**Hand-over note: servo motor for feed and indexing axes**

The customer builds packaging machines and needs a brushless AC servo motor for belt and screw axes: 3,000 a year. The axes are balanced, so nothing has to be held with the power off.

**Performance**
- 4.52 N m lasting at stall on 5.7 A; 18 N m peak.
- 4,000 rpm from the customer's drive: 320 V bus, 25 A for short peaks. Rotor and bearings must stand 7,000 rpm.
- Smooth at crawling speed.
- Shaft load: 370 N radially at the middle of the shaft end, 120 N axially either way.

**It must fit**
- Flange FF100: pilot 80 j6, 3 mm high; four 7 mm holes on a 100 mm circle, screws put in from behind. Some hubs are wide and run close to the flange.
- Shaft end 19 j6 x 40 mm, keyway 6 N9 to DIN 6885, M6 thread in the end.
- Existing cables: M23 power, 8 poles, and M23 feedback, 12 poles, leaving rearward. The drive reads a single-speed resolver and one temperature contact.
- Body within 100 mm square. Nothing higher than 85 mm above the shaft axis, or further than 250 mm behind the mounting face, cable plugs not counted.
- At most 7.5 kg.

**Surroundings**
- Air up to 40 °C, no forced cooling, bolted to a metal plate. Oil splash and dust on the body; the shaft end runs in a dry, closed space.
- No regreasing. The resolver must be replaceable with the motor still on the machine.

**Cost and our shop**
- Factory cost aim: 250 euros.
- We are a small-motor works. Dedicated tooling must earn its money back within two years.
- Our lathes do not hold a 0.02 mm band on a large outside diameter.
- Assembly is by hand, with no soldering inside a closed motor.

The designer's answer:

## What the torque asks of the iron

With a 44 mm bore and an 87.5 mm core, 4.52 N m means a shear stress in the gap of 4.52 / (2π × 0.022² × 0.0875) = 17 kPa, reasonable for a closed motor without a fan. A 38 mm bore at the same stress needs 87.5 × (44/38)² = 117 mm of core. That stretches the motor from 222 to 252 mm behind the flange, over the limit.

The other load cases:
- **Peak:** 18 N m, at an estimated 22 A.
- **Shaft:** 370 N acts 35 mm ahead of the front bearing's middle. With 155.5 mm between bearings, the front one carries 370 × 190.5 / 155.5 = 453 N and the rear one 83 N.
- **Heat:** 1.85 ohm between lines gives 3 × 0.925 × 5.7² × 1.45 = 131 W in the hot copper.

## A body between four mounting screws

| Choice | Taken | Weighed against | Why the other loses |
|---|---|---|---|
| Body | Bare square stack, clamped between housings | Round stack in a 4 mm shell | See below |
| Smooth running | Magnets in three staggered rows | Skewed slots | Turning the stator sheets also turns their square outline and tie holes |
| Fixed bearing | Front | Rear | The shaft end would move with the growth of the whole span |
| Receptacles | Side by side | One above the other | Two 25.7 mm flanges on a seat 44 mm above the axis reach 95 mm; 85 is allowed |
| Housings | Aluminium | Iron | An estimated 1.1 kg becomes 2.9 kg, and the motor 8.4 kg |

The mounting screws' 10 mm heads decide the body. Inside them, with 0.5 mm of clearance and a 4 mm shell, a round stack has a radius of 50 − 5 − 0.5 − 4 = 40.5 mm. That leaves 6.5 mm of iron behind slots that end at 34 mm. The magnets give about 0.95 T over 27.6 mm of bore, and half of that flux returns each way: 0.95 × 27.6 / 2 / 6.5 = 2.0 T, which is saturated. The bare stack hollows only its corners, 15 x 15 mm. It keeps at least 8.3 mm, at 1.6 T, and gives its heat straight to the air. It also saves a shell, which serves the cost aim.

## Clamping four sections into one body

Front housing, stack, intermediate housing and rear housing are centred by 78.96 mm spigots in 79 mm registers and clocked by 3 mm dowels. The cover closes the rear. Four M5 x 168 screws run through the arms of the section, beside the corner hollows, and engage 10 mm of thread in front. At 3.5 N m each pulls about 3.5 / (0.2 × 0.005) = 3,500 N. Friction at 45 mm radius then holds 4 × 3,500 × 0.15 × 0.045 = 94.5 N m against the 18 N m peak.

Face O-rings lie inside the screw circle, so the screw holes need no seals.

## Winding for a 320 V bus

Twenty-four slots and four poles give each phase four coils in series, of 28 turns of two 0.63 mm wires. The estimated 52 V per 1,000 rpm makes 52 × 4 × √2 = 294 V peak at 4,000 rpm, just under the bus. More turns would save current but lose the speed.

Aramid-polyester laminate lines the slots and glass-epoxy strips close them, both rated for 155 °C. Plain PET film costs less, but is usually rated for 130 °C, 5 K below the hot winding and 15 K below the thermostats. Aramid paper separates the phases. Three thermostats in series, one on each phase, open at 145 °C.

## Keeping magnets on at 7,000 rpm

Cogging repeats every 360 / 24 = 15°, so three rows, each 5° from the next, cancel its main part. Nibs on the rotor sheets place the twelve 3 mm magnets; glue and a 0.3 mm glass-epoxy sleeve hold them. At 733 rad/s a row of four 16.5 g magnets pulls 0.066 × 733² × 0.0197 / 2π = 111 N in the sleeve, or 12 MPa over 30 x 0.3 mm. The running gap is 0.5 mm.

## Shaft and bearings

A sealed 6204 in front has a rating of about 12.7 kN for its 453 N. A shaft collar and a circlip fix its inner ring; a housing shoulder and a keeper plate fix the outer. The keeper is needed because a 120 N push inward exceeds the 90 N preload. The sealed 6202 at the rear slides: a shaft 50 K warmer than the body grows 155 × 12e-6 × 50 = 0.09 mm. A wave washer preloads it, and an O-ring keeps its outer ring from creeping.

The keyway is the shaft's weakest place in torsion. Taken as a 15.5 mm round, it sees 18,000 / (π × 15.5³ / 16) = 25 MPa, or 75 MPa with a notch factor of 3; C45 bears about 150 MPa in reversing torsion.

## Plugs instead of solder

Winding and resolver leads end in keyed sockets that come up through windows in the rear housing; one steel plate holds both. The receptacles' pigtails plug in while the box lies beside its seat. Phase leads are 1 mm² and make one loop inside the box. Earth has its own M4 screw on the rear housing. The box's rear screws stand closer together than the front ones, so it fits only one way.

## Tools chosen for 3,000 a year

| Pieces | Material | Process |
|---|---|---|
| Front housing | A356 | Gravity die-cast, as its solid lobes are too thick for pressure casting; turned, pilot ground |
| Intermediate and rear housings | 6061-T6 | Sawn from extruded profile, machined; no casting dies |
| Rear cover, connector box | A380 | Pressure die-cast, thin walls with draft |
| Stator and rotor sheets | M400-50A | Stamped; stator stack welded in two grooves |
| Shaft | C45 | Turned, milled, ground |
| Rotor end rings | 6061-T6 | Turned |
| Keeper, resolver clamp, socket plate | S355 | Laser-cut flat; 6,000 of each in two years are judged too few to repay a die |
| Tie screws | 23MnB4 | Cold-headed, rolled, hardened |
| Box gasket | FKM | Steel-rule die |

Bearings, magnets, sleeve, slot liners and wedges, resolver, receptacles, thermostats, O-rings and the remaining screws are bought.

## Bringing a magnetised rotor home

1. Weld the stack, grind its registers true to the bore, wind and impregnate.
2. Build and balance the rotor, and press on its rear bearing.
3. Fit the front bearing and keeper with no magnet near. Press in the rotor, then fit the circlip from the front.
4. Slide the stator over the rotor on four guide rods, the shaft held between centres.
5. Add both rear sections and tighten the tie screws crosswise.
6. Fit the resolver, trim it to electrical zero and clamp it.
7. Fit sockets, plate and box, then the cover.

For service, cover, box and socket plate come off and the resolver leaves rearward. The tie screws and the flange stay untouched.

## Check against the brief

| Target | Verdict |
|---|---|
| 4.52 N m at 5.7 A | To be tested; estimate 4.6 N m hot, a thin margin. The winding is then near 135 °C and the thermostats open only at 145 °C. Liners and wedges keep the bus voltage off the body, so they are rated for 155 °C, which costs more than plain film |
| 18 N m within 25 A | To be tested; estimate 22 A. The inner plug bears 13 A lastingly but 25 A for only 5 s, so a sheet packed with each motor, not yet written, must have the drive set to end any peak above 13 A within 5 s |
| 4,000 rpm on 320 V | To be tested under load; 294 V peak without load. Hot copper takes another 5.7 × 1.34 × √6 = 19 V, so the inductive drop must be worked out before release; if the bus falls short, the coils need fewer turns on a longer core, which lowers the inductance but keeps the torque at 5.7 A. Iron loss lowers the lasting torque at speed |
| 7,000 rpm | To be tested; sleeve at 12 MPa, and a sealed 6204 usually allows about 10,000 rpm. The terminals then reach 515 V peak, which the drive must be kept safe from: any machine able to turn the shaft faster than the drive does must first have a contactor in the three motor lines, which opens before the bus voltage exceeds what the drive bears. The axis then coasts. That sheet must state this condition too; the customer has yet to accept both |
| Smooth crawl | To be tested |
| 370 N and 120 N | Met: 453 N on the front bearing, axial load held both ways. With 110 N of preload that equals 0.56 × 453 + 1.9 × 230 = 691 N, or (12,700 / 691)³ = 6,200 million turns: 26,000 h at 4,000 rpm. The circlip groove bends at 370 × 28 / (π × 19³ / 32) = 15 MPa, 62 MPa with a notch factor of 4; C45 bears over 200 MPa |
| Flange and shaft end | Met; the pilot needs a grinding step. The dish is 3.5 mm deep, so a hub less than 69 mm wide clears its floor by 0.5 mm; whether any is wider must be asked of the customer |
| Cables, resolver, temperature contact | Met in type: M23 with 8 and 12 poles, rearward; single-speed resolver; thermostats in one chain. The cables' pin assignment is still needed from the customer |
| 100 mm square | Met: 89.6 mm |
| 85 mm above the axis | Met: 73.8 mm |
| 250 mm behind the face | Met: 221.9 mm |
| 7.5 kg | Met by estimate: 6.6 kg |
| 40 °C air, no fan | To be tested with the stall torque |
| Splash and dust | To be tested; between its sheets the stack is closed only by resin and paint. There is no shaft seal, so the drive side must stay dry |
| No regreasing | Met: both bearings sealed; their grease's life in hours has to be worked out from the heat test |
| Resolver service, no soldering inside | Met |
| 250 euros | Not costed; the bare stack, the extruded housings and the laser-cut plates serve it. Nor is it shown that the tools repay themselves within 6,000 motors; quotes must settle both before release |

design.py (build123d, millimetres) builds the pieces and their assembly, and ends with product, the parts list, where each made piece names the folder of its shop programs. Its other words: bodies: what moves as one, the first standing still; joins: how the copies of a body hold; joints: a tree, each at 0 in the pose drawn; flexible: thin and springy; cables: drawn only; order: each copy with the way it comes from, and how far; show: about six seconds of the product at work; stands: false if it is held, hung or bolted down; mounted: what a wall, door or bench holds; yearly: how many are made in a year; spec: the ratings, loads, sizes and flows of such a product; drives: what moves each axis; tolerances: datums, sizes and fits that matter, by piece. Part 1 of 3:

FILE: design.py
"""Brushless AC servo motor: 89 mm frame, 4 poles, 24 slots, 4.52 N m at 5.7 A, resolver feedback.

Pieces on the motor's axis have their own z along it, toward the rear, and their y upward.
A size that ends in _AT is a station: its distance behind the mounting face.
"""
import math

from build123d import *


# Section of the body
FRAME = 89
HOLLOW, HOLLOW_R = 15, 6.5  # corner hollows, which clear the mounting screws
EDGE_R, SEAM = 1, 0.4  # corners along the body, and the chamfer at each joint
FRONT_STEP = 0.3  # the front housing's body stands proud of its flange plate, where the die parts
AXIS_HEIGHT = FRAME / 2 + FRONT_STEP

# Lengths of the body, front to rear
FRONT_L, STACK_L, MIDDLE_L, REAR_L, COVER_L = 37, 95, 29, 40, 13
STACK_AT = FRONT_L
MIDDLE_AT = STACK_AT + STACK_L
REAR_AT = MIDDLE_AT + MIDDLE_L
COVER_AT = REAR_AT + REAR_L

# Cover and box are pressure die castings; the front housing, with its solid lobes, is a gravity die casting. The two housings between them come from extruded profile
STOCK, GRAVITY_STOCK = 0.6, 1.2  # on faces that are machined
DRAFT, DRAFT_IN = 1, 2  # on deep walls
LOW_DRAFT, LOW_DRAFT_IN = 1.6, 3.5  # on low ones
CAST_R = 1
LEAD_IN = 0.4

# Flange: IEC 60072 FF100, pilot 80 j6
FLANGE_T, FLANGE_CLIP = 9, 3.2
PILOT_D, PILOT_H = 80, 3
DISH_D, DISH_DEPTH = 70, 3.5  # its floor lies behind the shaft's step, clear of a wide hub
MOUNT_CIRCLE, MOUNT_D = 100, 7
RECESS_D = 38  # seat of the optional shaft seal

# Joints between the sections
REGISTER_D, REGISTER_DEPTH, SPIGOT_PLAY = 79, 2.5, 0.04
SPIGOT_D, SPIGOT_H = REGISTER_D - SPIGOT_PLAY, 2.1
DOWEL_D, DOWEL_L, DOWEL_PROUD, DOWEL_SPOT = 3, 8, 3, (17, -40.5)  # one at each joint clocks the sections
DOWEL_SEAT_D, DOWEL_HOLE_D, DOWEL_DRILL_DEPTH = 2.98, 3.2, 6.5
ROOM_D = 76.4
SEAL_ID, SEAL_CORD = 80, 1.2
SEAL_GROOVE_W, SEAL_GROOVE_DEPTH = 1.6, 0.95  # 21 % of squeeze
TIE_X, TIE_Y = 38.5, 23.5
TIE_D, TIE_L, TIE_HOLE_D, TIE_SEAT_D, TIE_HEAD_DEPTH = 5, 168, 5.5, 9, 6  # tightened to 3.5 N m
TIE_SHANK_D, TIE_THREAD_L = 4.48, 16  # the thread is rolled up from the shank
TIE_HEAD_D, TIE_HEAD_H, TIE_KEY, TIE_KEY_DEPTH = 8.5, 5, 4, 2.8  # head as ISO 4762 M5
TIE_TAP_DEPTH, TIE_DRILL_DEPTH = 11.5, 14
TIE_HOLES = [(sx * TIE_X, sy * TIE_Y) for sx, sy in ((1, 1), (-1, 1), (-1, -1), (1, -1))]
PITCH = {2.5: 0.45, 3: 0.5, 4: 0.7, 5: 0.8, 6: 1}  # ISO 261 coarse threads

# Bearings: ISO 15, 6204 and 6202, sealed and greased for life
FRONT_BORE, FRONT_OD, FRONT_W, FRONT_RING_D = 20, 47, 14, 28.6
REAR_BORE, REAR_OD, REAR_W, REAR_RING_D = 15, 35, 11, 21.4
JOURNAL_OVER = 0.01  # k5
FRONT_BEARING_AT = 8
FRONT_HUB_AT = FRONT_BEARING_AT + FRONT_W - 0.25  # the outer ring stands proud, so that the keeper clamps it
POCKET_CIRCLE, POCKET_W, POCKET_DEPTH, POCKET_ARC, POCKETS = 64, 8, 17, 33, 6  # ribs stand between the pockets
KEEPER_T, KEEPER_OD, KEEPER_ID, KEEPER_EAR_R = 3.42, 54, 38, 6
KEEPER_CIRCLE, KEEPER_SCREWS, KEEPER_TURN = 57, 3, 90
KEEPER_SCREW_D, KEEPER_SCREW_L, KEEPER_HOLE_D, KEEPER_SINK_D = 4, 10, 4.5, 8.96  # tightened to 0.6 N m
KEEPER_TAP_DEPTH, KEEPER_DRILL_DEPTH = 8, 10
WAVE_OD, WAVE_ID, WAVE_T, WAVE_HIGH = 34.6, 28, 0.4, 2  # 3.8 high when free: 90 N of preload, 60 to 110 N within the lengths' tolerances
CIRCLIP_T, CIRCLIP_GROOVE_D, CIRCLIP_GROOVE_W = 1.2, 19, 1.3  # DIN 471 20 x 1.2
CIRCLIP_LUG, CIRCLIP_BACK, CIRCLIP_HOLE, CIRCLIP_LUG_W, CIRCLIP_GAP = 4, 2.6, 2, 4, 3.6

# Rear housing, from its front face
REAR_WEB_Z, REAR_WEB_T = 17, 6
REAR_HUB_D, REAR_HUB_Z = 52, 3.5
REAR_SEAT_D = REAR_OD  # H6: the outer ring slides as the shaft grows
CREEP_CORD, CREEP_GROOVE_D, CREEP_GROOVE_W = 1.5, 37.5, 2  # an O-ring round the outer ring keeps it from creeping; 17 % of squeeze
REAR_BEARING_AT = REAR_AT + REAR_WEB_Z - WAVE_HIGH - REAR_W
CREEP_Z = REAR_BEARING_AT - REAR_AT + REAR_W / 2
SHAFT_HOLE_D = 24
COVER_SEAT_DEPTH = 5.5

# Resolver, size 15, frameless
RESOLVER_D, RESOLVER_L, RESOLVER_BORE, RESOLVER_GAP_D, RESOLVER_GAP = 36.83, 16.1, 10, 21.4, 0.3
RESOLVER_RIM, RESOLVER_GROOVE_W, RESOLVER_GROOVE_D = 2.4, 2, 34.4
RESOLVER_SEAT_D, RESOLVER_SEAT_DEPTH = 36.85, 2
PAD_Z = REAR_WEB_Z + REAR_WEB_T
RESOLVER_AT = REAR_AT + PAD_Z - RESOLVER_SEAT_DEPTH
CLAMP_CIRCLE, CLAMP_SCREWS, CLAMP_SCREW_L = 44, 3, 25  # a ring presses the stator into its seat; its screws are tightened to 0.3 N m
CLAMP_T, CLAMP_OD, CLAMP_ID, CLAMP_EAR_R = KEEPER_T, 42, 30, 5
CLAMP_TAP_DEPTH, CLAMP_DRILL_DEPTH = 8.5, 10
KEY_W, KEY_L, KEY_CHAMFER, KEY_SEAT_DEPTH, KEY_GROOVE_DEPTH = 3, 10, 0.2, 1.8, 1.4  # DIN 6885 A: it clocks the resolver's rotor to the magnets
KEY_AT = RESOLVER_AT + RESOLVER_L / 2
NUT_PITCH, NUT_FLATS, NUT_H = 0.75, 16, 5

# Stator
SHEET_T = 0.5  # the stack is pressed to its length within 0.1, and welded so
FRONT_REGISTER_DEPTH = 5  # it makes room for the front coil ends
CORE_AT, CORE_L = STACK_AT + FRONT_REGISTER_DEPTH, STACK_L - FRONT_REGISTER_DEPTH - REGISTER_DEPTH
FRONT_SHEETS, CORE_SHEETS, REAR_SHEETS = (round(length / SHEET_T) for length in (FRONT_REGISTER_DEPTH - SHEET_T, CORE_L, REGISTER_DEPTH - SHEET_T))  # between the two end sheets
POLES, SLOTS = 4, 24
SLOT_PITCH = 360 / SLOTS
BORE_D, SLOT_CIRCLE, TOOTH_W, SLOT_MOUTH_W = 44, 68, 3, 1.8
SLOT_NECK_X, SLOT_SHOULDER_X = 22.8, 23.4
WELD_GROOVE_W, WELD_GROOVE_DEPTH, PUNCH_R = 5, 0.8, 0.3
RIM_BREAK = 0.25  # round both ends of the stack, whose rims lie open in the seams
LINER_T, LINER_CUFF, WEDGE_T, WEDGE_W = 0.25, 2.5, 1, 2.6  # the liner laps the wedge
COIL_X = SLOT_SHOULDER_X + WEDGE_T

# Winding: single layer, four coils in series a phase, star. Between lines: 52 V per 1,000 rpm and 1.85 ohm, cold; 4.6 N m at 5.7 A, hot
TURNS, STRANDS, WIRE_D = 28, 2, 0.63
COIL_SPAN = 5 * SLOT_PITCH
END_FRONT, END_REAR, END_R = 15, 17, 5  # coil ends beyond the core; knees and tiers have the section of the slot's bundle
KNEE_Z, KNEE_H, KNEE_HALF_ANGLE = LINER_CUFF + 0.2, 6.9, 6.8  # where a coil side swings over to its tier
TIER_W, PAPER_T, PAPER_LAP = 4.6, 0.25, 1.5
TIER_Z, TIER_HALF_ANGLE = KNEE_H + PAPER_T, 44.5
TIER_R = {phase: 23.2 + k * (TIER_W + PAPER_T) for k, phase in enumerate("VWU")}
END_INNER_R, END_OUTER_R = TIER_R["V"], TIER_R["U"] + TIER_W
PHASE_TURN = {"V": 90, "W": 150, "U": 210}  # the first coil of each phase: 120 electrical degrees apart
LACINGS, LACING_W, LACING_T = 12, 0.6, 0.25
THERMOSTAT_L, THERMOSTAT_T, THERMOSTAT_H = 14, 3.2, 6  # in its sleeve
THERMOSTAT_TURN = {phase: turn + 360 / POLES + SLOT_PITCH for phase, turn in PHASE_TURN.items()}  # on the second coil, under a stitch
SPLICE_D, SPLICE_L, SPLICE_TURN = 4, 10, 0
COIL_END_AT = CORE_AT + CORE_L + END_REAR
WRAP_BEYOND = 9  # paper lines the housings round the coil ends, and so far behind them

# Rotor
ROTOR_L, MAGNET_ROWS = 90, 3
ROTOR_AT = CORE_AT + (CORE_L - ROTOR_L) / 2
ROTOR_SHEETS = round(ROTOR_L / SHEET_T)
ROTOR_CORE_D, CORE_SEAT_D, CORE_GRIP = 36.2, 22, 0.08  # the grip is that of a straight knurl
MAGNET_T, MAGNET_ARC, MAGNET_STAGGER, GLUE_LINE = 3, 72, 5, 0.05
PACK_L = ROTOR_L / MAGNET_ROWS  # one pack of sheets a row, stacked to its length within half a sheet
MAGNET_END_PLAY = 0.4  # a magnet's ends stand clear of the next packs' nibs and of the end rings
MAGNET_L = PACK_L - MAGNET_END_PLAY
SLEEVE_D, SLEEVE_T = 43, 0.3
NIB_H, NIB_PLAY = 0.8, 0.15  # nibs on the sheets set the magnets; the play is in degrees a side
END_RING_D, END_RING_T, END_RING_LEAD, END_RING_TAPER = 42.3, 5, 2.5, 15  # the rings hold sheets and magnets, and lead sleeve and stator on
END_RING_RECESS_D, END_RING_RECESS_DEPTH = 37, 1.5  # its rim keeps the balancing putty in
COLLAR_END_AT = ROTOR_AT - END_RING_T + END_RING_RECESS_DEPTH
SLEEVE_L = ROTOR_L + 2 * (END_RING_T - END_RING_LEAD)
PUTTY_D, PUTTY_H = 4, 1.5
PUTTY_R = (END_RING_RECESS_D - PUTTY_D) / 2

# Shaft: end 19 j6 x 40, keyway DIN 6885 A, centre hole DIN 332 D M6
END_D, END_L, END_CHAMFER = 19, 40, 0.8
KEYWAY_W, KEYWAY_L, KEYWAY_DEPTH, KEYWAY_AT, KEYWAY_TURN = 6, 25, 3.5, -20, 135
END_THREAD_D, END_TAP_DEPTH, END_DRILL_DEPTH, END_SINK_D = 6, 16, 21, 9
SEAL_LAND_D = FRONT_BORE - 0.04
COLLAR_D, REAR_SHOULDER_D, RESOLVER_SHOULDER_D = 26, 20, 13
SHAFT_END_AT, CENTRE_D = RESOLVER_AT + RESOLVER_L + 7, 4

# Rear cover
COVER_WALL, COVER_CORNER_R, COVER_EDGE_R = 3, 1.5, 0.8
COVER_SPIGOT_D, COVER_SPIGOT_H, COVER_ROOM_D, COVER_CORE_D = REGISTER_D - 0.08, 5, 74, 7.6
COVER_PIN_D, COVER_PINS = 4, [(sx * x, sy * y) for x, y in ((40.6, 15.6), (26, 34.4)) for sx in (1, -1) for sy in (1, -1)]
NOTCH_X, NOTCH_W, NOTCH_H, NOTCH_DEPTH = 10, 8, 1.5, 3  # two pry notches underneath
COVER_SEAL_ID, COVER_SEAL_CORD, COVER_GROOVE_D, COVER_GROOVE_W, COVER_GROOVE_Z = 76, 1.5, 76.6, 2, -3.6  # 20 % of squeeze
COVER_SCREWS = [(sx * 20, sy * 39) for sx, sy in ((1, 1), (-1, 1), (-1, -1), (1, -1))]
COVER_SCREW_D, COVER_SCREW_L, COVER_HOLE_D, COVER_HEAD_D, COVER_HEAD_DEPTH = 4, 16, 4.5, 7.4, 4.4
COVER_TAP_DEPTH, COVER_DRILL_DEPTH = 8.8, 11

# Connector box: x across, y toward the rear from the front screws, z up from its rim
BOX_AT = 165.5
BOX_W, BOX_L, BOX_H, BOX_WALL, BOX_CORNER_R, BOX_EDGE_R = 58, 34, 28.6, 1.9, 1.6, 1
BOX_SCREW_X, BOX_SCREW_PITCH, BOX_SCALLOP_R = 26, 24, 3.2
BOX_REAR_SCREW_X = 25.2  # the rear screws stand closer, so that the box fits one way only
BOX_LUG_R, BOX_LUG_H = 3, 2
BOX_FOOT_D, BOX_FOOT_H, BOX_SEAT_Y = 5.4, 1.2, FRAME / 2 - 0.5
BOX_SCREWS = [(sx * x, y) for x, y in ((BOX_SCREW_X, 0), (BOX_REAR_SCREW_X, BOX_SCREW_PITCH)) for sx in (1, -1)]
BOX_FACE_Y, BOX_FACE_W, BOX_FACE_H = 33, 54, 27.4
BOX_ROOM_Y, BOX_ROOM_R = 27.2, 2  # the rear wall keeps the flange screws' holes blind
BOX_TAP_DEPTH, BOX_DRILL_DEPTH = 6.2, 8
SMALL_SCREW_D, SMALL_SCREW_L, SMALL_HOLE_D = 3, 8, 3.4
GASKET_T = 1.5  # the box's feet stop it at 20 % of squeeze

# Receptacles: M23 x 1, square flange with holes 19.8 apart
SOCKET_X, SOCKET_Z = 14, 14
SOCKET_SQUARE, SOCKET_CORNER_R, SOCKET_FLANGE_T, SOCKET_PITCH = 25.7, 3, 2.7, 19.8
SOCKET_D, SOCKET_NECK_D, SOCKET_NECK_L, SOCKET_BORE_D = 23, 21, 3, 20.6
POWER_L, FEEDBACK_L, SOCKET_DEPTH = 23, 18.5, 12
SOCKET_STUB_D, SOCKET_STUB_L, INSERT_D, TAIL_L = 19.6, 3.4, 17, 0.5
SOCKET_SEAT_D, SOCKET_SEAT_DEPTH, SOCKET_HOLE_D = 20, 3.4, 14
SOCKET_SEAL_T, SOCKET_SCREW_D, SOCKET_SCREW_L, SOCKET_SCREW_HOLE_D = 0.4, 2.5, 6, 2.8  # the seal is 0.5 thick when free
SOCKET_HOLE_DEPTH, SOCKET_TAP_DEPTH, SOCKET_DRILL_DEPTH = 6.9, 3.6, 4.3
SOCKET_SINK_D = 18.5  # a 90 degree countersink in the seat's floor keeps the earthed box away from the contacts' bare tails
SOCKET_HOLE_POINT = 118  # the way ends in the drill's point, which leaves a blunt edge beside the leads
POWER_PIN_D, SIGNAL_PIN_D, PIN_H, PIN_R = 2, 1, 9, 5.2
POWER_PINS = {"V": (PIN_R, 35), "W": (PIN_R, 90), "U": (PIN_R, 145), "PE": (0, 0)}
AUXILIARY_PINS = [(PIN_R, 210 + 40 * k) for k in range(4)]
FEEDBACK_PINS = [(PIN_R, 10 + 40 * k) for k in range(9)] + [(2.2, 90 + 120 * k) for k in range(3)]
SOCKET_AT = BOX_AT + BOX_FACE_Y + SOCKET_SEAL_T
SOCKET_Y = BOX_SEAT_Y + BOX_FOOT_H + SOCKET_Z

# Under the box. The leads of winding and resolver end in keyed sockets, which come up through windows and slide into a plate
# Each: x and z of its middle on the rear housing; window; socket (across, along, below and above the seat); plug (across, along, length, depth in the socket); pitch
POWER_LINK = {"at": (-8, 12), "window": (13.4, 12.2), "socket": (12, 8.4, 8, 7), "plug": (9.6, 6.2, 12.5, 4.5), "pitch": 3}
RESOLVER_LINK = {"at": (12, 27.5), "window": (10.4, 7.6), "socket": (8.4, 5.8, 4, 6), "plug": (6.4, 4, 6.5, 3.5), "pitch": 2}
WAY_DEPTH, WINDOW_R, WINDOW_PLAY = 11, 2.5, 0.7  # the window's rear wall keeps the socket in the plate's notch
LINK_R, LINK_GROOVE, LINK_PLAY, LINK_KEY = 1, 0.7, 0.1, 1.4
LATCH_W, LATCH_T, LATCH_BARB, CATCH_H = 3, 0.6, 0.5, 1.5
PLATE_T, PLATE_R, PLATE_PRONG, PLATE_GRIP, PLATE_SCREW_X, PLATE_SPINE_X = 1.52, 0.3, 2.8, 5.2, 2.5, 6.5
PLATE_SCREWS = [(PLATE_SCREW_X, 10), (PLATE_SCREW_X, 26)]
EARTH_X, EARTH_Z, EARTH_TURN, EARTH_SCREW_D, EARTH_SCREW_L = 11.2, 9, 40, 4, 8
TERMINAL_D, TERMINAL_T, TERMINAL_HOLE_D, TERMINAL_NECK, TERMINAL_BARREL_D, TERMINAL_BARREL_L = 8, 0.75, 4.3, 6.2, 3.3, 4.8
LOCK_WASHER_D, LOCK_WASHER_T = 7, 1.2

UP = (Align.CENTER, Align.CENTER, Align.MIN)
DOWN = (Align.CENTER, Align.CENTER, Align.MAX)


def tan(degrees):
    return math.tan(math.radians(degrees))


def polar(radius, degrees):
    return radius * math.cos(math.radians(degrees)), radius * math.sin(math.radians(degrees))


def outline(corners, plane=Plane.XY):
    """A polygon; a third number at a corner is its radius."""
    with BuildSketch() as flat:
        Polygon(*[c[:2] for c in corners], align=None)
        for x, y, radius in (c for c in corners if len(c) > 2):
            fillet(flat.vertices().sort_by_distance((x, y, 0))[0], radius)
    face = flat.face()
    return plane * (face if face.normal_at().Z > 0 else -face)


def section(corners):
    """Half a section through the axis, as (radius, z)."""
    return outline(corners, Plane.XZ)


def drafted(corners, height, angle):
    """A prism on z = 0, upward or downward, whose sides lean inward."""
    with BuildPart() as prism:
        extrude(outline(corners), height)
        draft(prism.faces().filter_by(Axis.Z, reverse=True), Plane.XY, math.copysign(angle, height))
    return prism.part


def tapped_hole(diameter, tap_depth, drill_depth):
    """A blind thread with the rest of its tap drill's hole, from z = 0 toward -z."""
    core = (diameter - PITCH[diameter]) / 2
    with BuildPart() as hole:
        revolve(section([(0, 0), (diameter / 2, 0), (diameter / 2, -tap_depth), (core, -tap_depth), (core, -drill_depth), (0, -drill_depth - core * tan(20))]), Axis.Z)
    return hole.part


def frame_corners(edge_r=EDGE_R, grow=0):
    """The body's section: a square with four hollowed corners; grow is stock all round."""
    half, flat = FRAME / 2 + grow, FRAME / 2 - HOLLOW + grow
    corners = []
    for sx, sy in ((1, 1), (-1, 1), (-1, -1), (1, -1)):
        quarter = [(sx * half, sy * flat, edge_r + grow), (sx * flat, sy * flat, HOLLOW_R - grow), (sx * flat, sy * half, edge_r + grow)]
        corners += quarter[:: sx * sy]
    return corners


def flange_corners():
    half, short = FRAME / 2, FRAME / 2 - FLANGE_CLIP
    return [corner for sx, sy in ((1, 1), (-1, 1), (-1, -1), (1, -1)) for corner in [(sx * half, sy * short, CAST_R), (sx * short, sy * half, CAST_R)][:: sx * sy]]


def ring_sector(inner, outer, half_angle):
    with BuildSketch() as sector:
        with BuildLine():
            ThreePointArc(polar(outer, -half_angle), (outer, 0), polar(outer, half_angle))
            Line(polar(outer, half_angle), polar(inner, half_angle))
            ThreePointArc(polar(inner, half_angle), (inner, 0), polar(inner, -half_angle))
            Line(polar(inner, -half_angle), polar(outer, -half_angle))
        make_face()
    return sector.face()


def seal_groove():
    """Face groove of a joint's O-ring, from z = 0 toward +z."""
    middle = (SEAL_ID + SEAL_CORD) / 2
    with BuildPart() as groove:
        Cylinder(middle + SEAL_GROOVE_W / 2, SEAL_GROOVE_DEPTH, align=UP)
        Cylinder(middle - SEAL_GROOVE_W / 2, SEAL_GROOVE_DEPTH, align=UP, mode=Mode.SUBTRACT)
    return groove.part


def dowel_seat():
    """A dowel's reamed hole with the rest of its drill's, from z = 0 toward -z."""
    radius, drilled, depth = DOWEL_SEAT_D / 2, DOWEL_SEAT_D / 2 - 0.09, DOWEL_L - DOWEL_PROUD + 0.5
    with BuildPart() as hole:
        revolve(section([(0, 0), (radius, 0), (radius, -depth), (drilled, -depth), (drilled, -DOWEL_DRILL_DEPTH), (0, -DOWEL_DRILL_DEPTH - drilled * tan(20))]), Axis.Z)
    return hole.part


def spigot_contour(face, way, diameter=SPIGOT_D, height=SPIGOT_H):
    """A turned spigot as (radius, z): over its tip and down its side to the joint face."""
    tip, radius = face + way * height, diameter / 2
    return [(DISH_D / 2 - 1, tip), (radius - LEAD_IN, tip), (radius, tip - way * LEAD_IN), (radius, face)]


def spigot(contour):
    return section([(0, contour[0][1]), *contour[1:], (0, contour[-1][1])])


def bore_contour(diameter, mouth, floor, way):
    """A seat with its lead-in as (radius, z); way is the direction in which it opens."""
    radius = diameter / 2
    return [(radius + LEAD_IN, mouth), (radius, mouth - way * LEAD_IN), (radius, floor)]


def bore(contour):
    return section([(0, contour[0][1]), *contour, (0, contour[-1][1])])


# ---------------------------------------------------------------- front housing; origin on the mounting face
DISH_Z = DISH_DEPTH - PILOT_H
PILOT_CONTOUR, FRONT_SPIGOT_CONTOUR = spigot_contour(0, -1, PILOT_D, PILOT_H), spigot_contour(FRONT_L, 1)
DISH_CONTOUR = [(DISH_D / 2 + 0.5, -PILOT_H), (DISH_D / 2 - 0.5, DISH_Z), *bore_contour(RECESS_D, DISH_Z, FRONT_BEARING_AT + 1, -1)]
FRONT_SEAT_CONTOUR = [(ROOM_D / 2, FRONT_L + SPIGOT_H), (ROOM_D / 2, FRONT_HUB_AT), *bore_contour(FRONT_OD, FRONT_HUB_AT, FRONT_BEARING_AT, 1)]
KEEPER_HOLES = [polar(KEEPER_CIRCLE / 2, KEEPER_TURN + 360 / KEEPER_SCREWS * k) for k in range(KEEPER_SCREWS)]
MOUNT_HOLES = [polar(MOUNT_CIRCLE / 2, 45 + 90 * k) for k in range(4)]


def front_pocket():
    """A cast pocket round the bearing hub."""
    mouth = Plane.XY.offset(FRONT_HUB_AT + GRAVITY_STOCK)
    with BuildPart() as pocket:
        with BuildSketch(mouth):
            SlotArc(Edge.make_circle(POCKET_CIRCLE / 2, start_angle=-POCKET_ARC / 2, end_angle=POCKET_ARC / 2), POCKET_W)
        extrude(amount=-POCKET_DEPTH - GRAVITY_STOCK)
        draft(pocket.faces().filter_by(GeomType.CYLINDER), mouth, -LOW_DRAFT_IN)
        fillet(pocket.edges().group_by(Axis.Z)[0], 2 * CAST_R)
    return pocket.part


def front_shell(stock=0):
    """The cast outside, which is parted at the back of the flange plate; stock lies on both faces."""
    with BuildPart() as shell:
        with Locations((0, 0, FLANGE_T)):
            add(drafted(flange_corners(), -FLANGE_T - stock, LOW_DRAFT))
            add(drafted(frame_corners(grow=FRONT_STEP), FRONT_L - FLANGE_T + stock, DRAFT))
    return shell.part


def make_front_housing():
    with BuildPart() as housing:
        add(front_shell())
        chamfer(housing.edges().group_by(Axis.Z)[-1], SEAM)
        for contour in (PILOT_CONTOUR, FRONT_SPIGOT_CONTOUR):
            revolve(spigot(contour), Axis.Z)
        for contour in (DISH_CONTOUR, FRONT_SEAT_CONTOUR):
            revolve(bore(contour), Axis.Z, mode=Mode.SUBTRACT)
        with PolarLocations(0, POCKETS, KEEPER_TURN + 180 / POCKETS):
            add(front_pocket(), mode=Mode.SUBTRACT)
        with Locations(*MOUNT_HOLES):
            Cylinder(MOUNT_D / 2, FLANGE_T, align=UP, mode=Mode.SUBTRACT)
            Cone(MOUNT_D / 2 + LEAD_IN, MOUNT_D / 2, LEAD_IN, align=UP, mode=Mode.SUBTRACT)
        with Locations((0, 0, FRONT_L - SEAL_GROOVE_DEPTH)):
            add(seal_groove(), mode=Mode.SUBTRACT)
        with Locations(*[(x, y, FRONT_L) for x, y in TIE_HOLES]):
            add(tapped_hole(TIE_D, TIE_TAP_DEPTH, TIE_DRILL_DEPTH), mode=Mode.SUBTRACT)
        with Locations(*[(x, y, FRONT_HUB_AT) for x, y in KEEPER_HOLES]):
            add(tapped_hole(KEEPER_SCREW_D, KEEPER_TAP_DEPTH, KEEPER_DRILL_DEPTH), mode=Mode.SUBTRACT)
        with Locations((*DOWEL_SPOT, FRONT_L)):
            add(dowel_seat(), mode=Mode.SUBTRACT)
    return housing.part


# ---------------------------------------------------------------- intermediate housing; origin on its front face
SPIGOT_CONTOUR = spigot_contour(0, -1)
MIDDLE_SEAT_CONTOUR = bore_contour(REGISTER_D, MIDDLE_L, MIDDLE_L - REGISTER_DEPTH, 1)


def make_middle_housing():
    with BuildPart() as housing:
        extrude(outline(frame_corners()), MIDDLE_L)
        chamfer(housing.edges().group_by(Axis.Z)[0], SEAM)
        revolve(spigot(SPIGOT_CONTOUR), Axis.Z)
        Hole(ROOM_D / 2)
        revolve(bore(MIDDLE_SEAT_CONTOUR), Axis.Z, mode=Mode.SUBTRACT)
        add(seal_groove(), mode=Mode.SUBTRACT)
        with Locations(*TIE_HOLES):
            Hole(TIE_HOLE_D / 2)
        with Locations(Location((*DOWEL_SPOT, 0), (180, 0, 0))):
            add(dowel_seat(), mode=Mode.SUBTRACT)
        with Locations((*DOWEL_SPOT, MIDDLE_L)):
            Hole(DOWEL_HOLE_D / 2, DOWEL_PROUD + 1)
    return housing.part


# ---------------------------------------------------------------- rear housing; origin on its front face
# A web carries the bearing hub in front and the resolver behind
REAR_SEAT_CONTOUR = [(ROOM_D / 2, -SPIGOT_H), (ROOM_D / 2, REAR_HUB_Z), *bore_contour(REAR_SEAT_D, REAR_HUB_Z, REAR_WEB_Z, -1),
                     (SHAFT_HOLE_D / 2, REAR_WEB_Z), (SHAFT_HOLE_D / 2, PAD_Z)]
CHAMBER_CONTOUR = [*bore_contour(REGISTER_D, REAR_L, REAR_L - COVER_SEAT_DEPTH, 1), (ROOM_D / 2, REAR_L - COVER_SEAT_DEPTH), (ROOM_D / 2, PAD_Z),
                   *bore_contour(RESOLVER_SEAT_D, PAD_Z, PAD_Z - RESOLVER_SEAT_DEPTH, 1)]
CLAMP_HOLES = [polar(CLAMP_CIRCLE / 2, 360 / CLAMP_SCREWS * k) for k in range(CLAMP_SCREWS)]
BOX_HOLES = [(x, BOX_AT - REAR_AT + y) for x, y in BOX_SCREWS]


def on_top(x, z):
    """A place on the seat of the box, with its z upward."""
    return Location((x, BOX_SEAT_Y, z), (-90, 0, 0))


def window_spot(link):
    x, z = link["at"]
    return x, z + link["socket"][1] / 2 + WINDOW_PLAY - link["window"][1] / 2


def make_rear_housing():
    with BuildPart() as housing:
        extrude(outline(frame_corners()), REAR_L)
        chamfer(housing.edges().group_by(Axis.Z)[0] + housing.edges().group_by(Axis.Z)[-1], SEAM)
        revolve(spigot(SPIGOT_CONTOUR), Axis.Z)
        for contour in (REAR_SEAT_CONTOUR, CHAMBER_CONTOUR):
            revolve(bore(contour), Axis.Z, mode=Mode.SUBTRACT)
        with BuildSketch():  # room of the leads round the hub
            Circle(ROOM_D / 2)
            Circle(REAR_HUB_D / 2, mode=Mode.SUBTRACT)
        extrude(amount=REAR_WEB_Z, mode=Mode.SUBTRACT)
        with Locations((0, 0, CREEP_Z)):
            Cylinder(CREEP_GROOVE_D / 2, CREEP_GROOVE_W, mode=Mode.SUBTRACT)
        add(seal_groove(), mode=Mode.SUBTRACT)
        with Locations(Location((*DOWEL_SPOT, 0), (180, 0, 0))):
            add(dowel_seat(), mode=Mode.SUBTRACT)
        with Locations(*[(x, y, REAR_L) for x, y in TIE_HOLES]):
            CounterBoreHole(TIE_HOLE_D / 2, TIE_SEAT_D / 2, TIE_HEAD_DEPTH, REAR_L)
        with Locations(*[(x, y, REAR_L) for x, y in COVER_SCREWS]):
            add(tapped_hole(COVER_SCREW_D, COVER_TAP_DEPTH, COVER_DRILL_DEPTH), mode=Mode.SUBTRACT)
        with Locations(*[(x, y, PAD_Z) for x, y in CLAMP_HOLES]):
            add(tapped_hole(SMALL_SCREW_D, CLAMP_TAP_DEPTH, CLAMP_DRILL_DEPTH), mode=Mode.SUBTRACT)
        with Locations(on_top(0, REAR_L / 2)):  # seat of the box
            Box(FRAME, 2 * REAR_L, STOCK, align=UP, mode=Mode.SUBTRACT)
        with Locations(*[on_top(x, z) for x, z in BOX_HOLES]):
            add(tapped_hole(SMALL_SCREW_D, BOX_TAP_DEPTH, BOX_DRILL_DEPTH), mode=Mode.SUBTRACT)
        for link in (POWER_LINK, RESOLVER_LINK):
            with BuildSketch(Plane(on_top(*window_spot(link)))):
                RectangleRounded(*link["window"], WINDOW_R)
            extrude(amount=-WAY_DEPTH, mode=Mode.SUBTRACT)
        with Locations(*[on_top(x, z) for x, z in PLATE_SCREWS]):
            Cylinder(SMALL_SCREW_D / 2, WAY_DEPTH, align=DOWN, mode=Mode.SUBTRACT)
        with Locations(on_top(EARTH_X, EARTH_Z)):
            Cylinder(EARTH_SCREW_D / 2, WAY_DEPTH, align=DOWN, mode=Mode.SUBTRACT)
    return housing.part


# ---------------------------------------------------------------- rear cover; origin on its front face
COVER_SPIGOT_CONTOUR = spigot_contour(0, -1, COVER_SPIGOT_D, COVER_SPIGOT_H)


def cover_cores():
    """What the die's front half leaves hollow in the rim: the lobes, the screw holes and the pry notches."""
    parting, floor, seat = Plane.XY.offset(-STOCK), COVER_L - COVER_WALL, COVER_L - COVER_HEAD_DEPTH
    with BuildPart() as cores:
        with BuildSketch(parting):
            with Locations(*TIE_HOLES):
                Circle(COVER_CORE_D / 2)
            with Locations(*COVER_PINS):
                Circle(COVER_PIN_D / 2)
        extrude(amount=floor + STOCK, taper=LOW_DRAFT_IN)
        fillet(cores.edges().group_by(Axis.Z)[-1], CAST_R)
        with Locations(*[(x, y, seat) for x, y in COVER_SCREWS]):
            Cone(COVER_HOLE_D / 2 + (seat + STOCK) * tan(LOW_DRAFT_IN), COVER_HOLE_D / 2, seat + STOCK, align=DOWN)
        with BuildSketch(parting):
            with Locations((NOTCH_X, -FRAME / 2), (-NOTCH_X, -FRAME / 2)):
                RectangleRounded(NOTCH_W, 2 * NOTCH_DEPTH, CAST_R)
        extrude(amount=NOTCH_H + STOCK, taper=2 * LOW_DRAFT_IN)
    return cores.part


def cover_shell(face):
    """The cast outside, from z = face to the back."""
    with BuildPart() as shell:
        with Locations((0, 0, -STOCK)):
            add(drafted(frame_corners(COVER_CORNER_R), COVER_L + STOCK, LOW_DRAFT))
        fillet(shell.edges().group_by(Axis.Z)[-1], COVER_EDGE_R)
        add(cover_cores(), mode=Mode.SUBTRACT)
        with Locations(*[(x, y, COVER_L) for x, y in COVER_SCREWS]):  # cast seats of the screws' heads
            Cone(COVER_HEAD_D / 2, COVER_HEAD_D / 2 + COVER_HEAD_DEPTH * tan(DRAFT_IN), COVER_HEAD_DEPTH, align=DOWN, mode=Mode.SUBTRACT)
        if face > -STOCK:
            split(bisect_by=Plane.XY.offset(face))
    return shell.part


def cover_room():
    """Half section of the cast hollow."""
    tip, floor, room = -COVER_SPIGOT_H - STOCK, COVER_L - COVER_WALL, COVER_ROOM_D / 2
    return section([(0, tip), (room, tip), (room - (floor - tip) * tan(LOW_DRAFT_IN), floor, 1.5 * CAST_R), (0, floor)])


def make_rear_cover():
    with BuildPart() as cover:
        add(cover_shell(0))
        revolve(spigot(COVER_SPIGOT_CONTOUR), Axis.Z)
        revolve(cover_room(), Axis.Z, mode=Mode.SUBTRACT)
        with BuildSketch(Plane.XZ):  # O-ring groove
            with Locations((COVER_GROOVE_D / 2, COVER_GROOVE_Z)):
                Rectangle(2, COVER_GROOVE_W, align=Align.MIN)
        revolve(axis=Axis.Z, mode=Mode.SUBTRACT)
    return cover.part


# ---------------------------------------------------------------- connector box; origin on its rim, between the front screws
SOCKET_HOLES = [(sx * SOCKET_PITCH / 2, sy * SOCKET_PITCH / 2) for sx, sy in ((1, 1), (-1, 1), (-1, -1), (1, -1))]


def box_corners(corner_r):
    """The walls from outside: a scallop at each front screw, a slot at each rear one."""
    half, front, root, slot_root = BOX_W / 2, -BOX_LUG_R, BOX_SCREW_X - BOX_SCALLOP_R, BOX_REAR_SCREW_X - BOX_SCALLOP_R
    slot_front, slot_back, round_r = BOX_SCREW_PITCH - BOX_SCALLOP_R, BOX_SCREW_PITCH + BOX_SCALLOP_R, BOX_SCALLOP_R - 0.2
    right = [(root, front, corner_r), (root, BOX_SCALLOP_R, round_r), (half, BOX_SCALLOP_R, corner_r), (half, slot_front, corner_r), (slot_root, slot_front, round_r),
             (slot_root, slot_back, round_r), (half, slot_back, corner_r), (half, front + BOX_L, corner_r)]
    return right + [(-x, y, r) for x, y, r in right[::-1]]


def box_room_corners():
    """The walls from inside."""
    front, wide = BOX_WALL - BOX_LUG_R, BOX_W / 2 - BOX_WALL
    narrow, rear_narrow = (x - BOX_SCALLOP_R - BOX_WALL for x in (BOX_SCREW_X, BOX_REAR_SCREW_X))
    bay_front, bay_back = BOX_SCALLOP_R + BOX_WALL, BOX_SCREW_PITCH - BOX_SCALLOP_R - BOX_WALL
    right = [(narrow, front), (narrow, bay_front), (wide, bay_front), (wide, bay_back), (rear_narrow, bay_back), (rear_narrow, BOX_ROOM_Y)]
    right = [(x, y, 2 * BOX_ROOM_R if k in (1, 4) else BOX_ROOM_R) for k, (x, y) in enumerate(right)]
    return right + [(-x, y, r) for x, y, r in right[::-1]]


def box_casting():
    """Parted at its rim; only the pad of the receptacles has stock."""
    with BuildPart() as casting:
        add(drafted(box_corners(BOX_CORNER_R), BOX_H, DRAFT))
        fillet(casting.edges().group_by(Axis.Z)[-1], BOX_EDGE_R)
        with BuildSketch():  # pad of the receptacles
            with Locations((0, BOX_FACE_Y + STOCK + 0.2)):
                RectangleRounded(BOX_FACE_W, 5, CAST_R, align=(Align.CENTER, Align.MAX))
        extrude(amount=BOX_FACE_H, taper=DRAFT)
        with BuildSketch():  # lugs
            with Locations((0, -BOX_LUG_R + 0.02)):
                RectangleRounded(BOX_W - 0.04, BOX_L - 0.04, BOX_LUG_R - 0.02, align=(Align.CENTER, Align.MIN))
        extrude(amount=BOX_LUG_H, taper=LOW_DRAFT_IN)
        add(drafted(box_room_corners(), BOX_H - BOX_WALL, DRAFT_IN), mode=Mode.SUBTRACT)
        fillet(casting.edges().filter_by_position(Axis.Z, BOX_H - BOX_WALL - 0.01, BOX_H - BOX_WALL + 0.01), CAST_R)
        with Locations(*BOX_SCREWS):  # feet
            Cone(BOX_FOOT_D / 2 - 0.1, BOX_FOOT_D / 2, BOX_FOOT_H, align=DOWN)
    return casting.part


def socket_way():
    """A receptacle's seat, its countersink and the way of its leads, from z = 0 toward -z."""
    seat, sink, way = SOCKET_SEAT_D / 2, SOCKET_SINK_D / 2, SOCKET_HOLE_D / 2
    with BuildPart() as hole:
        revolve(section([(0, 0), (seat, 0), (seat, -SOCKET_SEAT_DEPTH), (sink, -SOCKET_SEAT_DEPTH), (way, way - sink - SOCKET_SEAT_DEPTH),
                         (way, -SOCKET_HOLE_DEPTH), (0, -SOCKET_HOLE_DEPTH - way / tan(SOCKET_HOLE_POINT / 2))]), Axis.Z)
    return hole.part


def make_connector_box():
    face = Plane((0, BOX_FACE_Y, SOCKET_Z), x_dir=(-1, 0, 0), z_dir=(0, 1, 0))
    with BuildPart() as box:
        add(box_casting())
        with Locations(*BOX_SCREWS):
            Cylinder(SMALL_HOLE_D / 2, 2 * BOX_LUG_H, mode=Mode.SUBTRACT)
        with Locations(face):
            Box(2 * BOX_W, 2 * BOX_H, 2 * STOCK, align=UP, mode=Mode.SUBTRACT)
            with Locations((SOCKET_X, 0), (-SOCKET_X, 0)):
                add(socket_way(), mode=Mode.SUBTRACT)
                with Locations(*SOCKET_HOLES):
                    add(tapped_hole(SOCKET_SCREW_D, SOCKET_TAP_DEPTH, SOCKET_DRILL_DEPTH), mode=Mode.SUBTRACT)
    return box.part


def make_box_gasket():
    with BuildPart() as gasket:
        extrude(outline(box_corners(BOX_CORNER_R)), GASKET_T)
        extrude(outline(box_room_corners()), GASKET_T, mode=Mode.SUBTRACT)
    return gasket.part


# ---------------------------------------------------------------- stator
def slot_half_width(x):
    return x * tan(SLOT_PITCH / 2) - TOOTH_W / 2 / math.cos(math.radians(SLOT_PITCH / 2))


SLOT_END_R = (SLOT_CIRCLE / 2 * math.sin(math.radians(SLOT_PITCH / 2)) - TOOTH_W / 2) / (1 + math.sin(math.radians(SLOT_PITCH / 2)))
SLOT_END_X = SLOT_CIRCLE / 2 - SLOT_END_R


def slot_face(inset=0.0, start=SLOT_SHOULDER_X):
    """A slot along +x between parallel teeth, from start to its round end, less inset all round."""
    lean = SLOT_PITCH / 2
    half = slot_half_width(start) - inset / math.cos(math.radians(lean))
    dx, dy = polar(SLOT_END_R - inset, 90 + lean)
    with BuildSketch() as slot:
        with BuildLine():
            Polyline((SLOT_END_X + dx, dy), (start, half), (start, -half), (SLOT_END_X + dx, -dy))
            ThreePointArc((SLOT_END_X + dx, -dy), (SLOT_CIRCLE / 2 - inset, 0), (SLOT_END_X + dx, dy))
        make_face()
    return slot.face()


def slot_mouth_corners():
    side = [(BORE_D / 2 - 1, SLOT_MOUTH_W / 2), (SLOT_NECK_X, SLOT_MOUTH_W / 2), (SLOT_SHOULDER_X, slot_half_width(SLOT_SHOULDER_X))]
    return [(x, -y) for x, y in side] + side[::-1]


def lamination_corners():
    """The body's section, with a weld groove on top and its twin underneath."""
    corners, half = frame_corners(), FRAME / 2
    side = [(WELD_GROOVE_W / 2, half, PUNCH_R), (WELD_GROOVE_W / 2, half - WELD_GROOVE_DEPTH, PUNCH_R)]
    groove = side + [(-x, y, r) for x, y, r in side[::-1]]
    return corners[:3] + groove + corners[3:9] + [(-x, -y, r) for x, y, r in groove] + corners[9:]


def make_stator_lamination():
    with BuildPart() as sheet:
        with BuildSketch():
            add(outline(lamination_corners()))
            Circle(BORE_D / 2, mode=Mode.SUBTRACT)
            with PolarLocations(0, SLOTS, SLOT_PITCH / 2):
                add(slot_face(), mode=Mode.SUBTRACT)
                add(outline(slot_mouth_corners()), mode=Mode.SUBTRACT)
            with Locations(*TIE_HOLES):
                Circle(TIE_HOLE_D / 2, mode=Mode.SUBTRACT)
            with Locations(DOWEL_SPOT):
                Circle(DOWEL_HOLE_D / 2, mode=Mode.SUBTRACT)
        extrude(amount=SHEET_T)
    return sheet.part


def make_register_lamination():
    """The open sheets at the stack's ends, which take the housings' spigots."""
    with BuildPart() as sheet:
        with BuildSketch():
            add(outline(lamination_corners()))
            Circle(REGISTER_D / 2, mode=Mode.SUBTRACT)
            with Locations(*TIE_HOLES):
                Circle(TIE_HOLE_D / 2, mode=Mode.SUBTRACT)
            with Locations(DOWEL_SPOT):
                Circle(DOWEL_HOLE_D / 2, mode=Mode.SUBTRACT)
        extrude(amount=SHEET_T)
    return sheet.part


def end_lamination(face):
    """The outermost register sheet; the rim of its lower (0) or upper (-1) face is broken on the welded stack."""
    with BuildPart() as sheet:
        extrude(outline(frame_corners()), SHEET_T)
        chamfer(sheet.edges().group_by(Axis.Z)[face], RIM_BREAK)
        add(make_register_lamination(), mode=Mode.INTERSECT)
    return sheet.part


def make_front_end_lamination():
    return end_lamination(0)


def make_rear_end_lamination():
    return end_lamination(-1)


def make_slot_liner():
    with BuildPart() as liner:
        with BuildSketch():
            add(slot_face())
            add(slot_face(LINER_T, SLOT_SHOULDER_X - 1), mode=Mode.SUBTRACT)
        extrude(amount=CORE_L + 2 * LINER_CUFF)
    return liner.part


def make_slot_wedge():
    with BuildPart() as wedge:
        Box(CORE_L + 2 * LINER_CUFF, WEDGE_W, WEDGE_T, align=(Align.MIN, Align.CENTER, Align.MIN))
    return wedge.part


def make_coil(phase):
    """One coil: two sides in their slots, and an end in its phase's tier before and behind the core. The wires are one bundle"""
    inner, outer = TIER_R[phase], TIER_R[phase] + TIER_W
    sides = [Rot(0, 0, way * COIL_SPAN / 2) for way in (1, -1)]
    with BuildPart() as coil:
        for face, way, height in ((0, -1, END_FRONT), (CORE_L, 1, END_REAR)):
            extrude(Pos(0, 0, face + way * TIER_Z) * ring_sector(inner, outer, TIER_HALF_ANGLE), height - TIER_Z, dir=(0, 0, way))
            fillet(coil.edges().group_by(Axis.Z)[-(way > 0)].filter_by(GeomType.LINE), END_R)
        for side in sides:
            knee = side * ring_sector(END_INNER_R, max(outer, SLOT_CIRCLE / 2), KNEE_HALF_ANGLE)
            for face, way in ((0, -1), (CORE_L, 1)):
                extrude(Pos(0, 0, face + way * KNEE_H) * side * ring_sector(inner, outer, KNEE_HALF_ANGLE), PAPER_T, dir=(0, 0, way))
                extrude(Pos(0, 0, face + way * KNEE_Z) * knee, KNEE_H - KNEE_Z, dir=(0, 0, way))
            extrude(Pos(0, 0, -KNEE_Z) * side * slot_face(LINER_T, COIL_X), CORE_L + 2 * KNEE_Z, dir=(0, 0, 1))
    return coil.part


def make_tube(outer, inner, length):
    with BuildPart() as tube:
        Cylinder(outer / 2, length, align=UP)
        Cylinder(inner / 2, length, align=UP, mode=Mode.SUBTRACT)
    return tube.part


def make_phase_paper(phase, end):
    """Aramid paper round the tier of that phase."""
    return make_tube(2 * (TIER_R[phase] + TIER_W + PAPER_T), 2 * (TIER_R[phase] + TIER_W), end - TIER_Z)


def make_crossing_paper(phase):
    """Aramid paper folded over two neighbouring knees of that phase and down past the liners' cuffs; the other two phases cross on it."""
    foot = LINER_CUFF - PAPER_LAP
    with BuildPart() as paper:
        extrude(Pos(0, 0, foot) * ring_sector(END_INNER_R, END_OUTER_R, SLOT_PITCH), TIER_Z - foot, dir=(0, 0, 1))
        apex, reach = PAPER_T / math.sin(math.radians(SLOT_PITCH)), 2 * END_OUTER_R
        extrude(outline([(apex, 0), (apex + reach, -reach * tan(SLOT_PITCH)), (apex + reach, reach * tan(SLOT_PITCH))]), KNEE_H, mode=Mode.SUBTRACT)
        inner, outer = TIER_R[phase] - (phase == "V"), TIER_R[phase] + TIER_W + (phase == "U")  # its own tier rises through it
        extrude(Pos(0, 0, KNEE_H) * ring_sector(inner, outer, 2 * SLOT_PITCH), 2 * PAPER_T, dir=(0, 0, 1), mode=Mode.SUBTRACT)
    return paper.part


def make_housing_paper(start, end):
    """Aramid paper between the coil ends and a housing, from station to station."""
    return make_tube(ROOM_D, ROOM_D - 2 * PAPER_T, end - start)


def make_lacing(end, thermostat=None):
    """One stitch round knees and tiers, and over the thermostat of that phase."""
    over = [(TIER_R[thermostat] + (TIER_W + way * THERMOSTAT_T) / 2, end + THERMOSTAT_H) for way in (1, -1)] if thermostat else []
    with BuildPart() as stitch:
        with BuildSketch(Plane.XZ):
            bundle = outline([(END_INNER_R, KNEE_Z), (END_OUTER_R, KNEE_Z), (END_OUTER_R, end), *over, (END_INNER_R, end)])
            add(bundle)
            offset(amount=LACING_T)
            add(bundle, mode=Mode.SUBTRACT)
        extrude(amount=LACING_W / 2, both=True)
    return stitch.part


def make_thermostat():
    """A flat capsule in its insulating sleeve, standing on edge on one tier."""
    with BuildPart() as capsule:
        Box(THERMOSTAT_T, THERMOSTAT_L, THERMOSTAT_H, align=UP)
        fillet(capsule.edges().filter_by(Axis.Z), THERMOSTAT_T / 3)
    return capsule.part


def make_button(diameter, height, edge):
    """Star splice, dab of putty, contact pin."""
    with BuildPart() as button:
        Cylinder(diameter / 2, height, align=UP)
        fillet(button.edges().group_by(Axis.Z)[-1], edge)
    return button.part


# ---------------------------------------------------------------- rotor; the shaft's origin is at its step, in the mounting face
SHAFT_CHAMFER = 0.3
CIRCLIP_GROOVE_AT = FRONT_BEARING_AT - CIRCLIP_GROOVE_W
CORE_SEAT_END_AT = ROTOR_AT + ROTOR_L + END_RING_T
THREAD_AT = RESOLVER_AT + RESOLVER_L - 0.1
RELIEF_W, RELIEF_D = 1.5, 8.8
# Steps of the shaft from each end toward the collar: diameter, station where it begins, chamfer there
SHAFT_FRONT_STEPS = [(END_D, -END_L, END_CHAMFER), (SEAL_LAND_D, 0, (SEAL_LAND_D - END_D) / 2), (FRONT_BORE + JOURNAL_OVER, FRONT_BEARING_AT - 0.5, 0), (COLLAR_D, FRONT_BEARING_AT + FRONT_W, SHAFT_CHAMFER)]
SHAFT_REAR_STEPS = [(RESOLVER_BORE, SHAFT_END_AT, END_CHAMFER), (RESOLVER_BORE - 0.01, THREAD_AT, 0), (RESOLVER_SHOULDER_D, RESOLVER_AT, SHAFT_CHAMFER),
                    (REAR_BORE + JOURNAL_OVER, REAR_BEARING_AT + REAR_W + 1, 0.6), (REAR_SHOULDER_D, REAR_BEARING_AT, SHAFT_CHAMFER),
                    (CORE_SEAT_D + CORE_GRIP, CORE_SEAT_END_AT, (CORE_SEAT_D + CORE_GRIP - REAR_SHOULDER_D) / 2), (COLLAR_D, COLLAR_END_AT, SHAFT_CHAMFER)]


def stepped(steps, way):
    """Contour of a stepped end as (radius, z); way is the direction in which it points."""
    contour = []
    for diameter, z, edge in steps:
        contour += [(contour[-1][0], z)] if contour and not math.isclose(contour[-1][0], diameter / 2 - edge) else []
        contour += [(diameter / 2 - edge, z), (diameter / 2, z - way * edge)] if edge else [(diameter / 2, z)]
    return contour

def make_shaft():
    with BuildPart() as shaft:
        revolve(section([(0, -END_L), *stepped(SHAFT_FRONT_STEPS, -1), *stepped(SHAFT_REAR_STEPS, 1)[::-1], (0, SHAFT_END_AT)]), Axis.Z)
        with BuildSketch(Plane.XZ):  # circlip groove and thread relief
            with Locations((CIRCLIP_GROOVE_D / 2, CIRCLIP_GROOVE_AT)):
                Rectangle(2, CIRCLIP_GROOVE_W, align=Align.MIN)
            with Locations((RELIEF_D / 2, THREAD_AT - 0.5)):
                Rectangle(2, RELIEF_W, align=Align.MIN)
        revolve(axis=Axis.Z, mode=Mode.SUBTRACT)
        with Locations(Location((0, 0, -END_L), (180, 0, 0))):
            add(tapped_hole(END_THREAD_D, END_TAP_DEPTH, END_DRILL_DEPTH), mode=Mode.SUBTRACT)
            Cone(0, END_SINK_D / 2, END_SINK_D / 2 / tan(30), align=DOWN, mode=Mode.SUBTRACT)
        with Locations((0, 0, SHAFT_END_AT)):  # centre hole
            Cone(0, CENTRE_D / 2, CENTRE_D / 2 / tan(30), align=DOWN, mode=Mode.SUBTRACT)
        with BuildSketch(Plane.YZ.offset(END_D / 2 - KEYWAY_DEPTH)):  # it takes a key 6 x 6 x 25, which is not fitted
            with Locations((0, KEYWAY_AT)):
                SlotOverall(KEYWAY_L, KEYWAY_W, rotation=90)
        extrude(amount=KEYWAY_DEPTH + 1, mode=Mode.SUBTRACT)
        with BuildSketch(Plane.YZ.offset(RESOLVER_BORE / 2 - KEY_SEAT_DEPTH)):  # seat of the resolver's key
            with Locations((0, KEY_AT)):
                SlotOverall(KEY_L, KEY_W, rotation=90)
        extrude(amount=KEY_W, mode=Mode.SUBTRACT)
    return shaft.part


NIB_HALF_ANGLE = (360 / POLES - MAGNET_ARC) / 2 - NIB_PLAY


def make_rotor_lamination():
    with BuildPart() as sheet:
        with BuildSketch():
            Circle(ROTOR_CORE_D / 2)
            with PolarLocations(0, POLES, 180 / POLES):
                add(ring_sector(ROTOR_CORE_D / 2 - 1, ROTOR_CORE_D / 2 + NIB_H, NIB_HALF_ANGLE))
            Circle(CORE_SEAT_D / 2, mode=Mode.SUBTRACT)
        extrude(amount=SHEET_T, dir=(0, 0, 1))
    return sheet.part


END_RING_HUB_T = END_RING_T - END_RING_RECESS_DEPTH
END_RING_RIM_CONTOUR = [(END_RING_D / 2 - END_RING_LEAD * tan(END_RING_TAPER), END_RING_T), (END_RING_D / 2, END_RING_T - END_RING_LEAD), (END_RING_D / 2, 0)]
END_RING_BORE_CONTOUR = [(END_RING_RECESS_D / 2, END_RING_T), (END_RING_RECESS_D / 2, END_RING_HUB_T), *bore_contour(CORE_SEAT_D, END_RING_HUB_T, 0, 1)]


def make_end_ring():
    """Its face at z = 0 lies on the sheets and covers the magnets' ends."""
    with BuildPart() as ring:
        revolve(section([*END_RING_BORE_CONTOUR, *END_RING_RIM_CONTOUR[::-1]]), Axis.Z)
    return ring.part


def make_sleeve():
    outer, inner, lead = SLEEVE_D / 2, SLEEVE_D / 2 - SLEEVE_T, 2 * SLEEVE_T / 3
    with BuildPart() as sleeve:
        revolve(section([(inner, 0), (outer - lead, 0), (outer, 1), (outer, SLEEVE_L - 1), (outer - lead, SLEEVE_L), (inner, SLEEVE_L)]), Axis.Z)
    return sleeve.part


def make_magnet():
    inner = ROTOR_CORE_D / 2 + GLUE_LINE
    with BuildPart() as magnet:
        extrude(ring_sector(inner, inner + MAGNET_T, MAGNET_ARC / 2), MAGNET_L, dir=(0, 0, 1))
    return magnet.part


# ---------------------------------------------------------------- bearings and what holds them
def eared_ring(outer, inner, ears, ear_r):
    with BuildSketch() as flat:
        Circle(outer / 2)
        with Locations(*ears):
            Circle(ear_r)
        fillet([v for v in flat.vertices() if abs(math.hypot(v.X, v.Y) - outer / 2) < 0.01 and abs(v.Y) > 0.01], 3)
        Circle(inner / 2, mode=Mode.SUBTRACT)
    return flat.face()


def make_keeper():
    with BuildPart() as keeper:
        extrude(eared_ring(KEEPER_OD, KEEPER_ID, KEEPER_HOLES, KEEPER_EAR_R), KEEPER_T)
        with Locations(*[(x, y, KEEPER_T) for x, y in KEEPER_HOLES]):
            CounterSinkHole(KEEPER_HOLE_D / 2, KEEPER_SINK_D / 2, counter_sink_angle=90)
    return keeper.part


def make_inner_ring(bore, ring_d, width):
    with BuildPart() as ring:
        add(make_tube(ring_d, bore, width))
        chamfer(ring.edges().filter_by(GeomType.CIRCLE).group_by(SortBy.RADIUS)[0], 0.6)
        with Locations((0, 0, width / 2)):  # raceway
            Torus(ring_d / 2 + 0.15 * width, 0.25 * width + 0.03, mode=Mode.SUBTRACT)
    return ring.part


def make_outer_ring(outside, ring_d, width):
    """In one solid with the balls and the two seals, which lie below the rings' faces"""
    inner, outer = ring_d / 2 + 0.05, outside / 2
    rim = outer - 0.3 * (outer - inner)
    with BuildPart() as ring:
        revolve(section([(inner, 0.3), (rim, 0.3), (rim, 0), (outer, 0, 0.6), (outer, width, 0.6), (rim, width), (rim, width - 0.3), (inner, width - 0.3)]), Axis.Z)
        with Locations((0, 0, width / 2)):  # the track that the balls fill
            Torus(ring_d / 2 + 0.15 * width, 0.25 * width)
    return ring.part


def make_wave_washer():
    wave = (WAVE_HIGH - WAVE_T) / 2
    inner, outer = (Edge.make_spline([(*polar(d / 2, a), wave + polar(wave, 3 * a)[0]) for a in range(0, 360, 10)], periodic=True) for d in (WAVE_ID, WAVE_OD))
    with BuildPart() as washer:
        extrude(Face.make_surface_from_curves(inner, outer), amount=WAVE_T, dir=(0, 0, 1))
    return washer.part


def make_circlip():
    inner, across = CIRCLIP_GROOVE_D / 2, (CIRCLIP_GAP + CIRCLIP_LUG_W) / 2
    with BuildPart() as ring:
        with BuildSketch() as flat:
            with Locations((0, 0.2 * CIRCLIP_BACK)):
                Circle(inner + 0.8 * CIRCLIP_BACK)
            with Locations((-across, -0.6 * inner), (across, -0.6 * inner)):
                Rectangle(CIRCLIP_LUG_W, inner + CIRCLIP_LUG, align=(Align.CENTER, Align.MAX))
            Circle(inner + CIRCLIP_LUG, mode=Mode.INTERSECT)
            Circle(inner, mode=Mode.SUBTRACT)
            Rectangle(CIRCLIP_GAP, inner + 2 * CIRCLIP_LUG, align=(Align.CENTER, Align.MAX), mode=Mode.SUBTRACT)
            fillet(flat.vertices(), 0.15 * CIRCLIP_BACK)
            down = math.sqrt((inner + CIRCLIP_LUG - CIRCLIP_HOLE) ** 2 - across**2)
            with Locations((-across, -down), (across, -down)):
                Circle(CIRCLIP_HOLE / 2, mode=Mode.SUBTRACT)
        extrude(amount=CIRCLIP_T)
    return ring.part


# ---------------------------------------------------------------- resolver
def make_resolver_stator():
    with BuildPart() as stator:
        add(make_tube(RESOLVER_D, RESOLVER_GAP_D + RESOLVER_GAP, RESOLVER_L))
        with Locations((0, 0, RESOLVER_RIM), (0, 0, RESOLVER_L - RESOLVER_RIM - RESOLVER_GROOVE_W)):  # clamp grooves
            add(make_tube(RESOLVER_D + 1, RESOLVER_GROOVE_D, RESOLVER_GROOVE_W), mode=Mode.SUBTRACT)
        with BuildSketch(Plane.YZ.offset(RESOLVER_D / 2 - 1)):  # outlet of the leads
            with Locations((0, RESOLVER_L / 2)):
                Circle(2.5)
        extrude(amount=2)
    return stator.part


def make_resolver_rotor():
    with BuildPart() as rotor:
        add(make_tube(RESOLVER_GAP_D - RESOLVER_GAP, RESOLVER_BORE, RESOLVER_L))
        with Locations((0, 0, 0), (0, 0, RESOLVER_L - 0.5)):  # the hub stands proud of the windings
            add(make_tube(RESOLVER_GAP_D, RESOLVER_SHOULDER_D + 1.5, 0.5), mode=Mode.SUBTRACT)
        Box(RESOLVER_BORE / 2 + KEY_GROOVE_DEPTH, KEY_W, RESOLVER_L, align=(Align.MIN, Align.CENTER, Align.MIN), mode=Mode.SUBTRACT)
    return rotor.part


def make_resolver_clamp():
    with BuildPart() as clamp:
        extrude(eared_ring(CLAMP_OD, CLAMP_ID, CLAMP_HOLES, CLAMP_EAR_R), CLAMP_T)
        with Locations(*CLAMP_HOLES):
            Hole(SMALL_HOLE_D / 2)
    return clamp.part
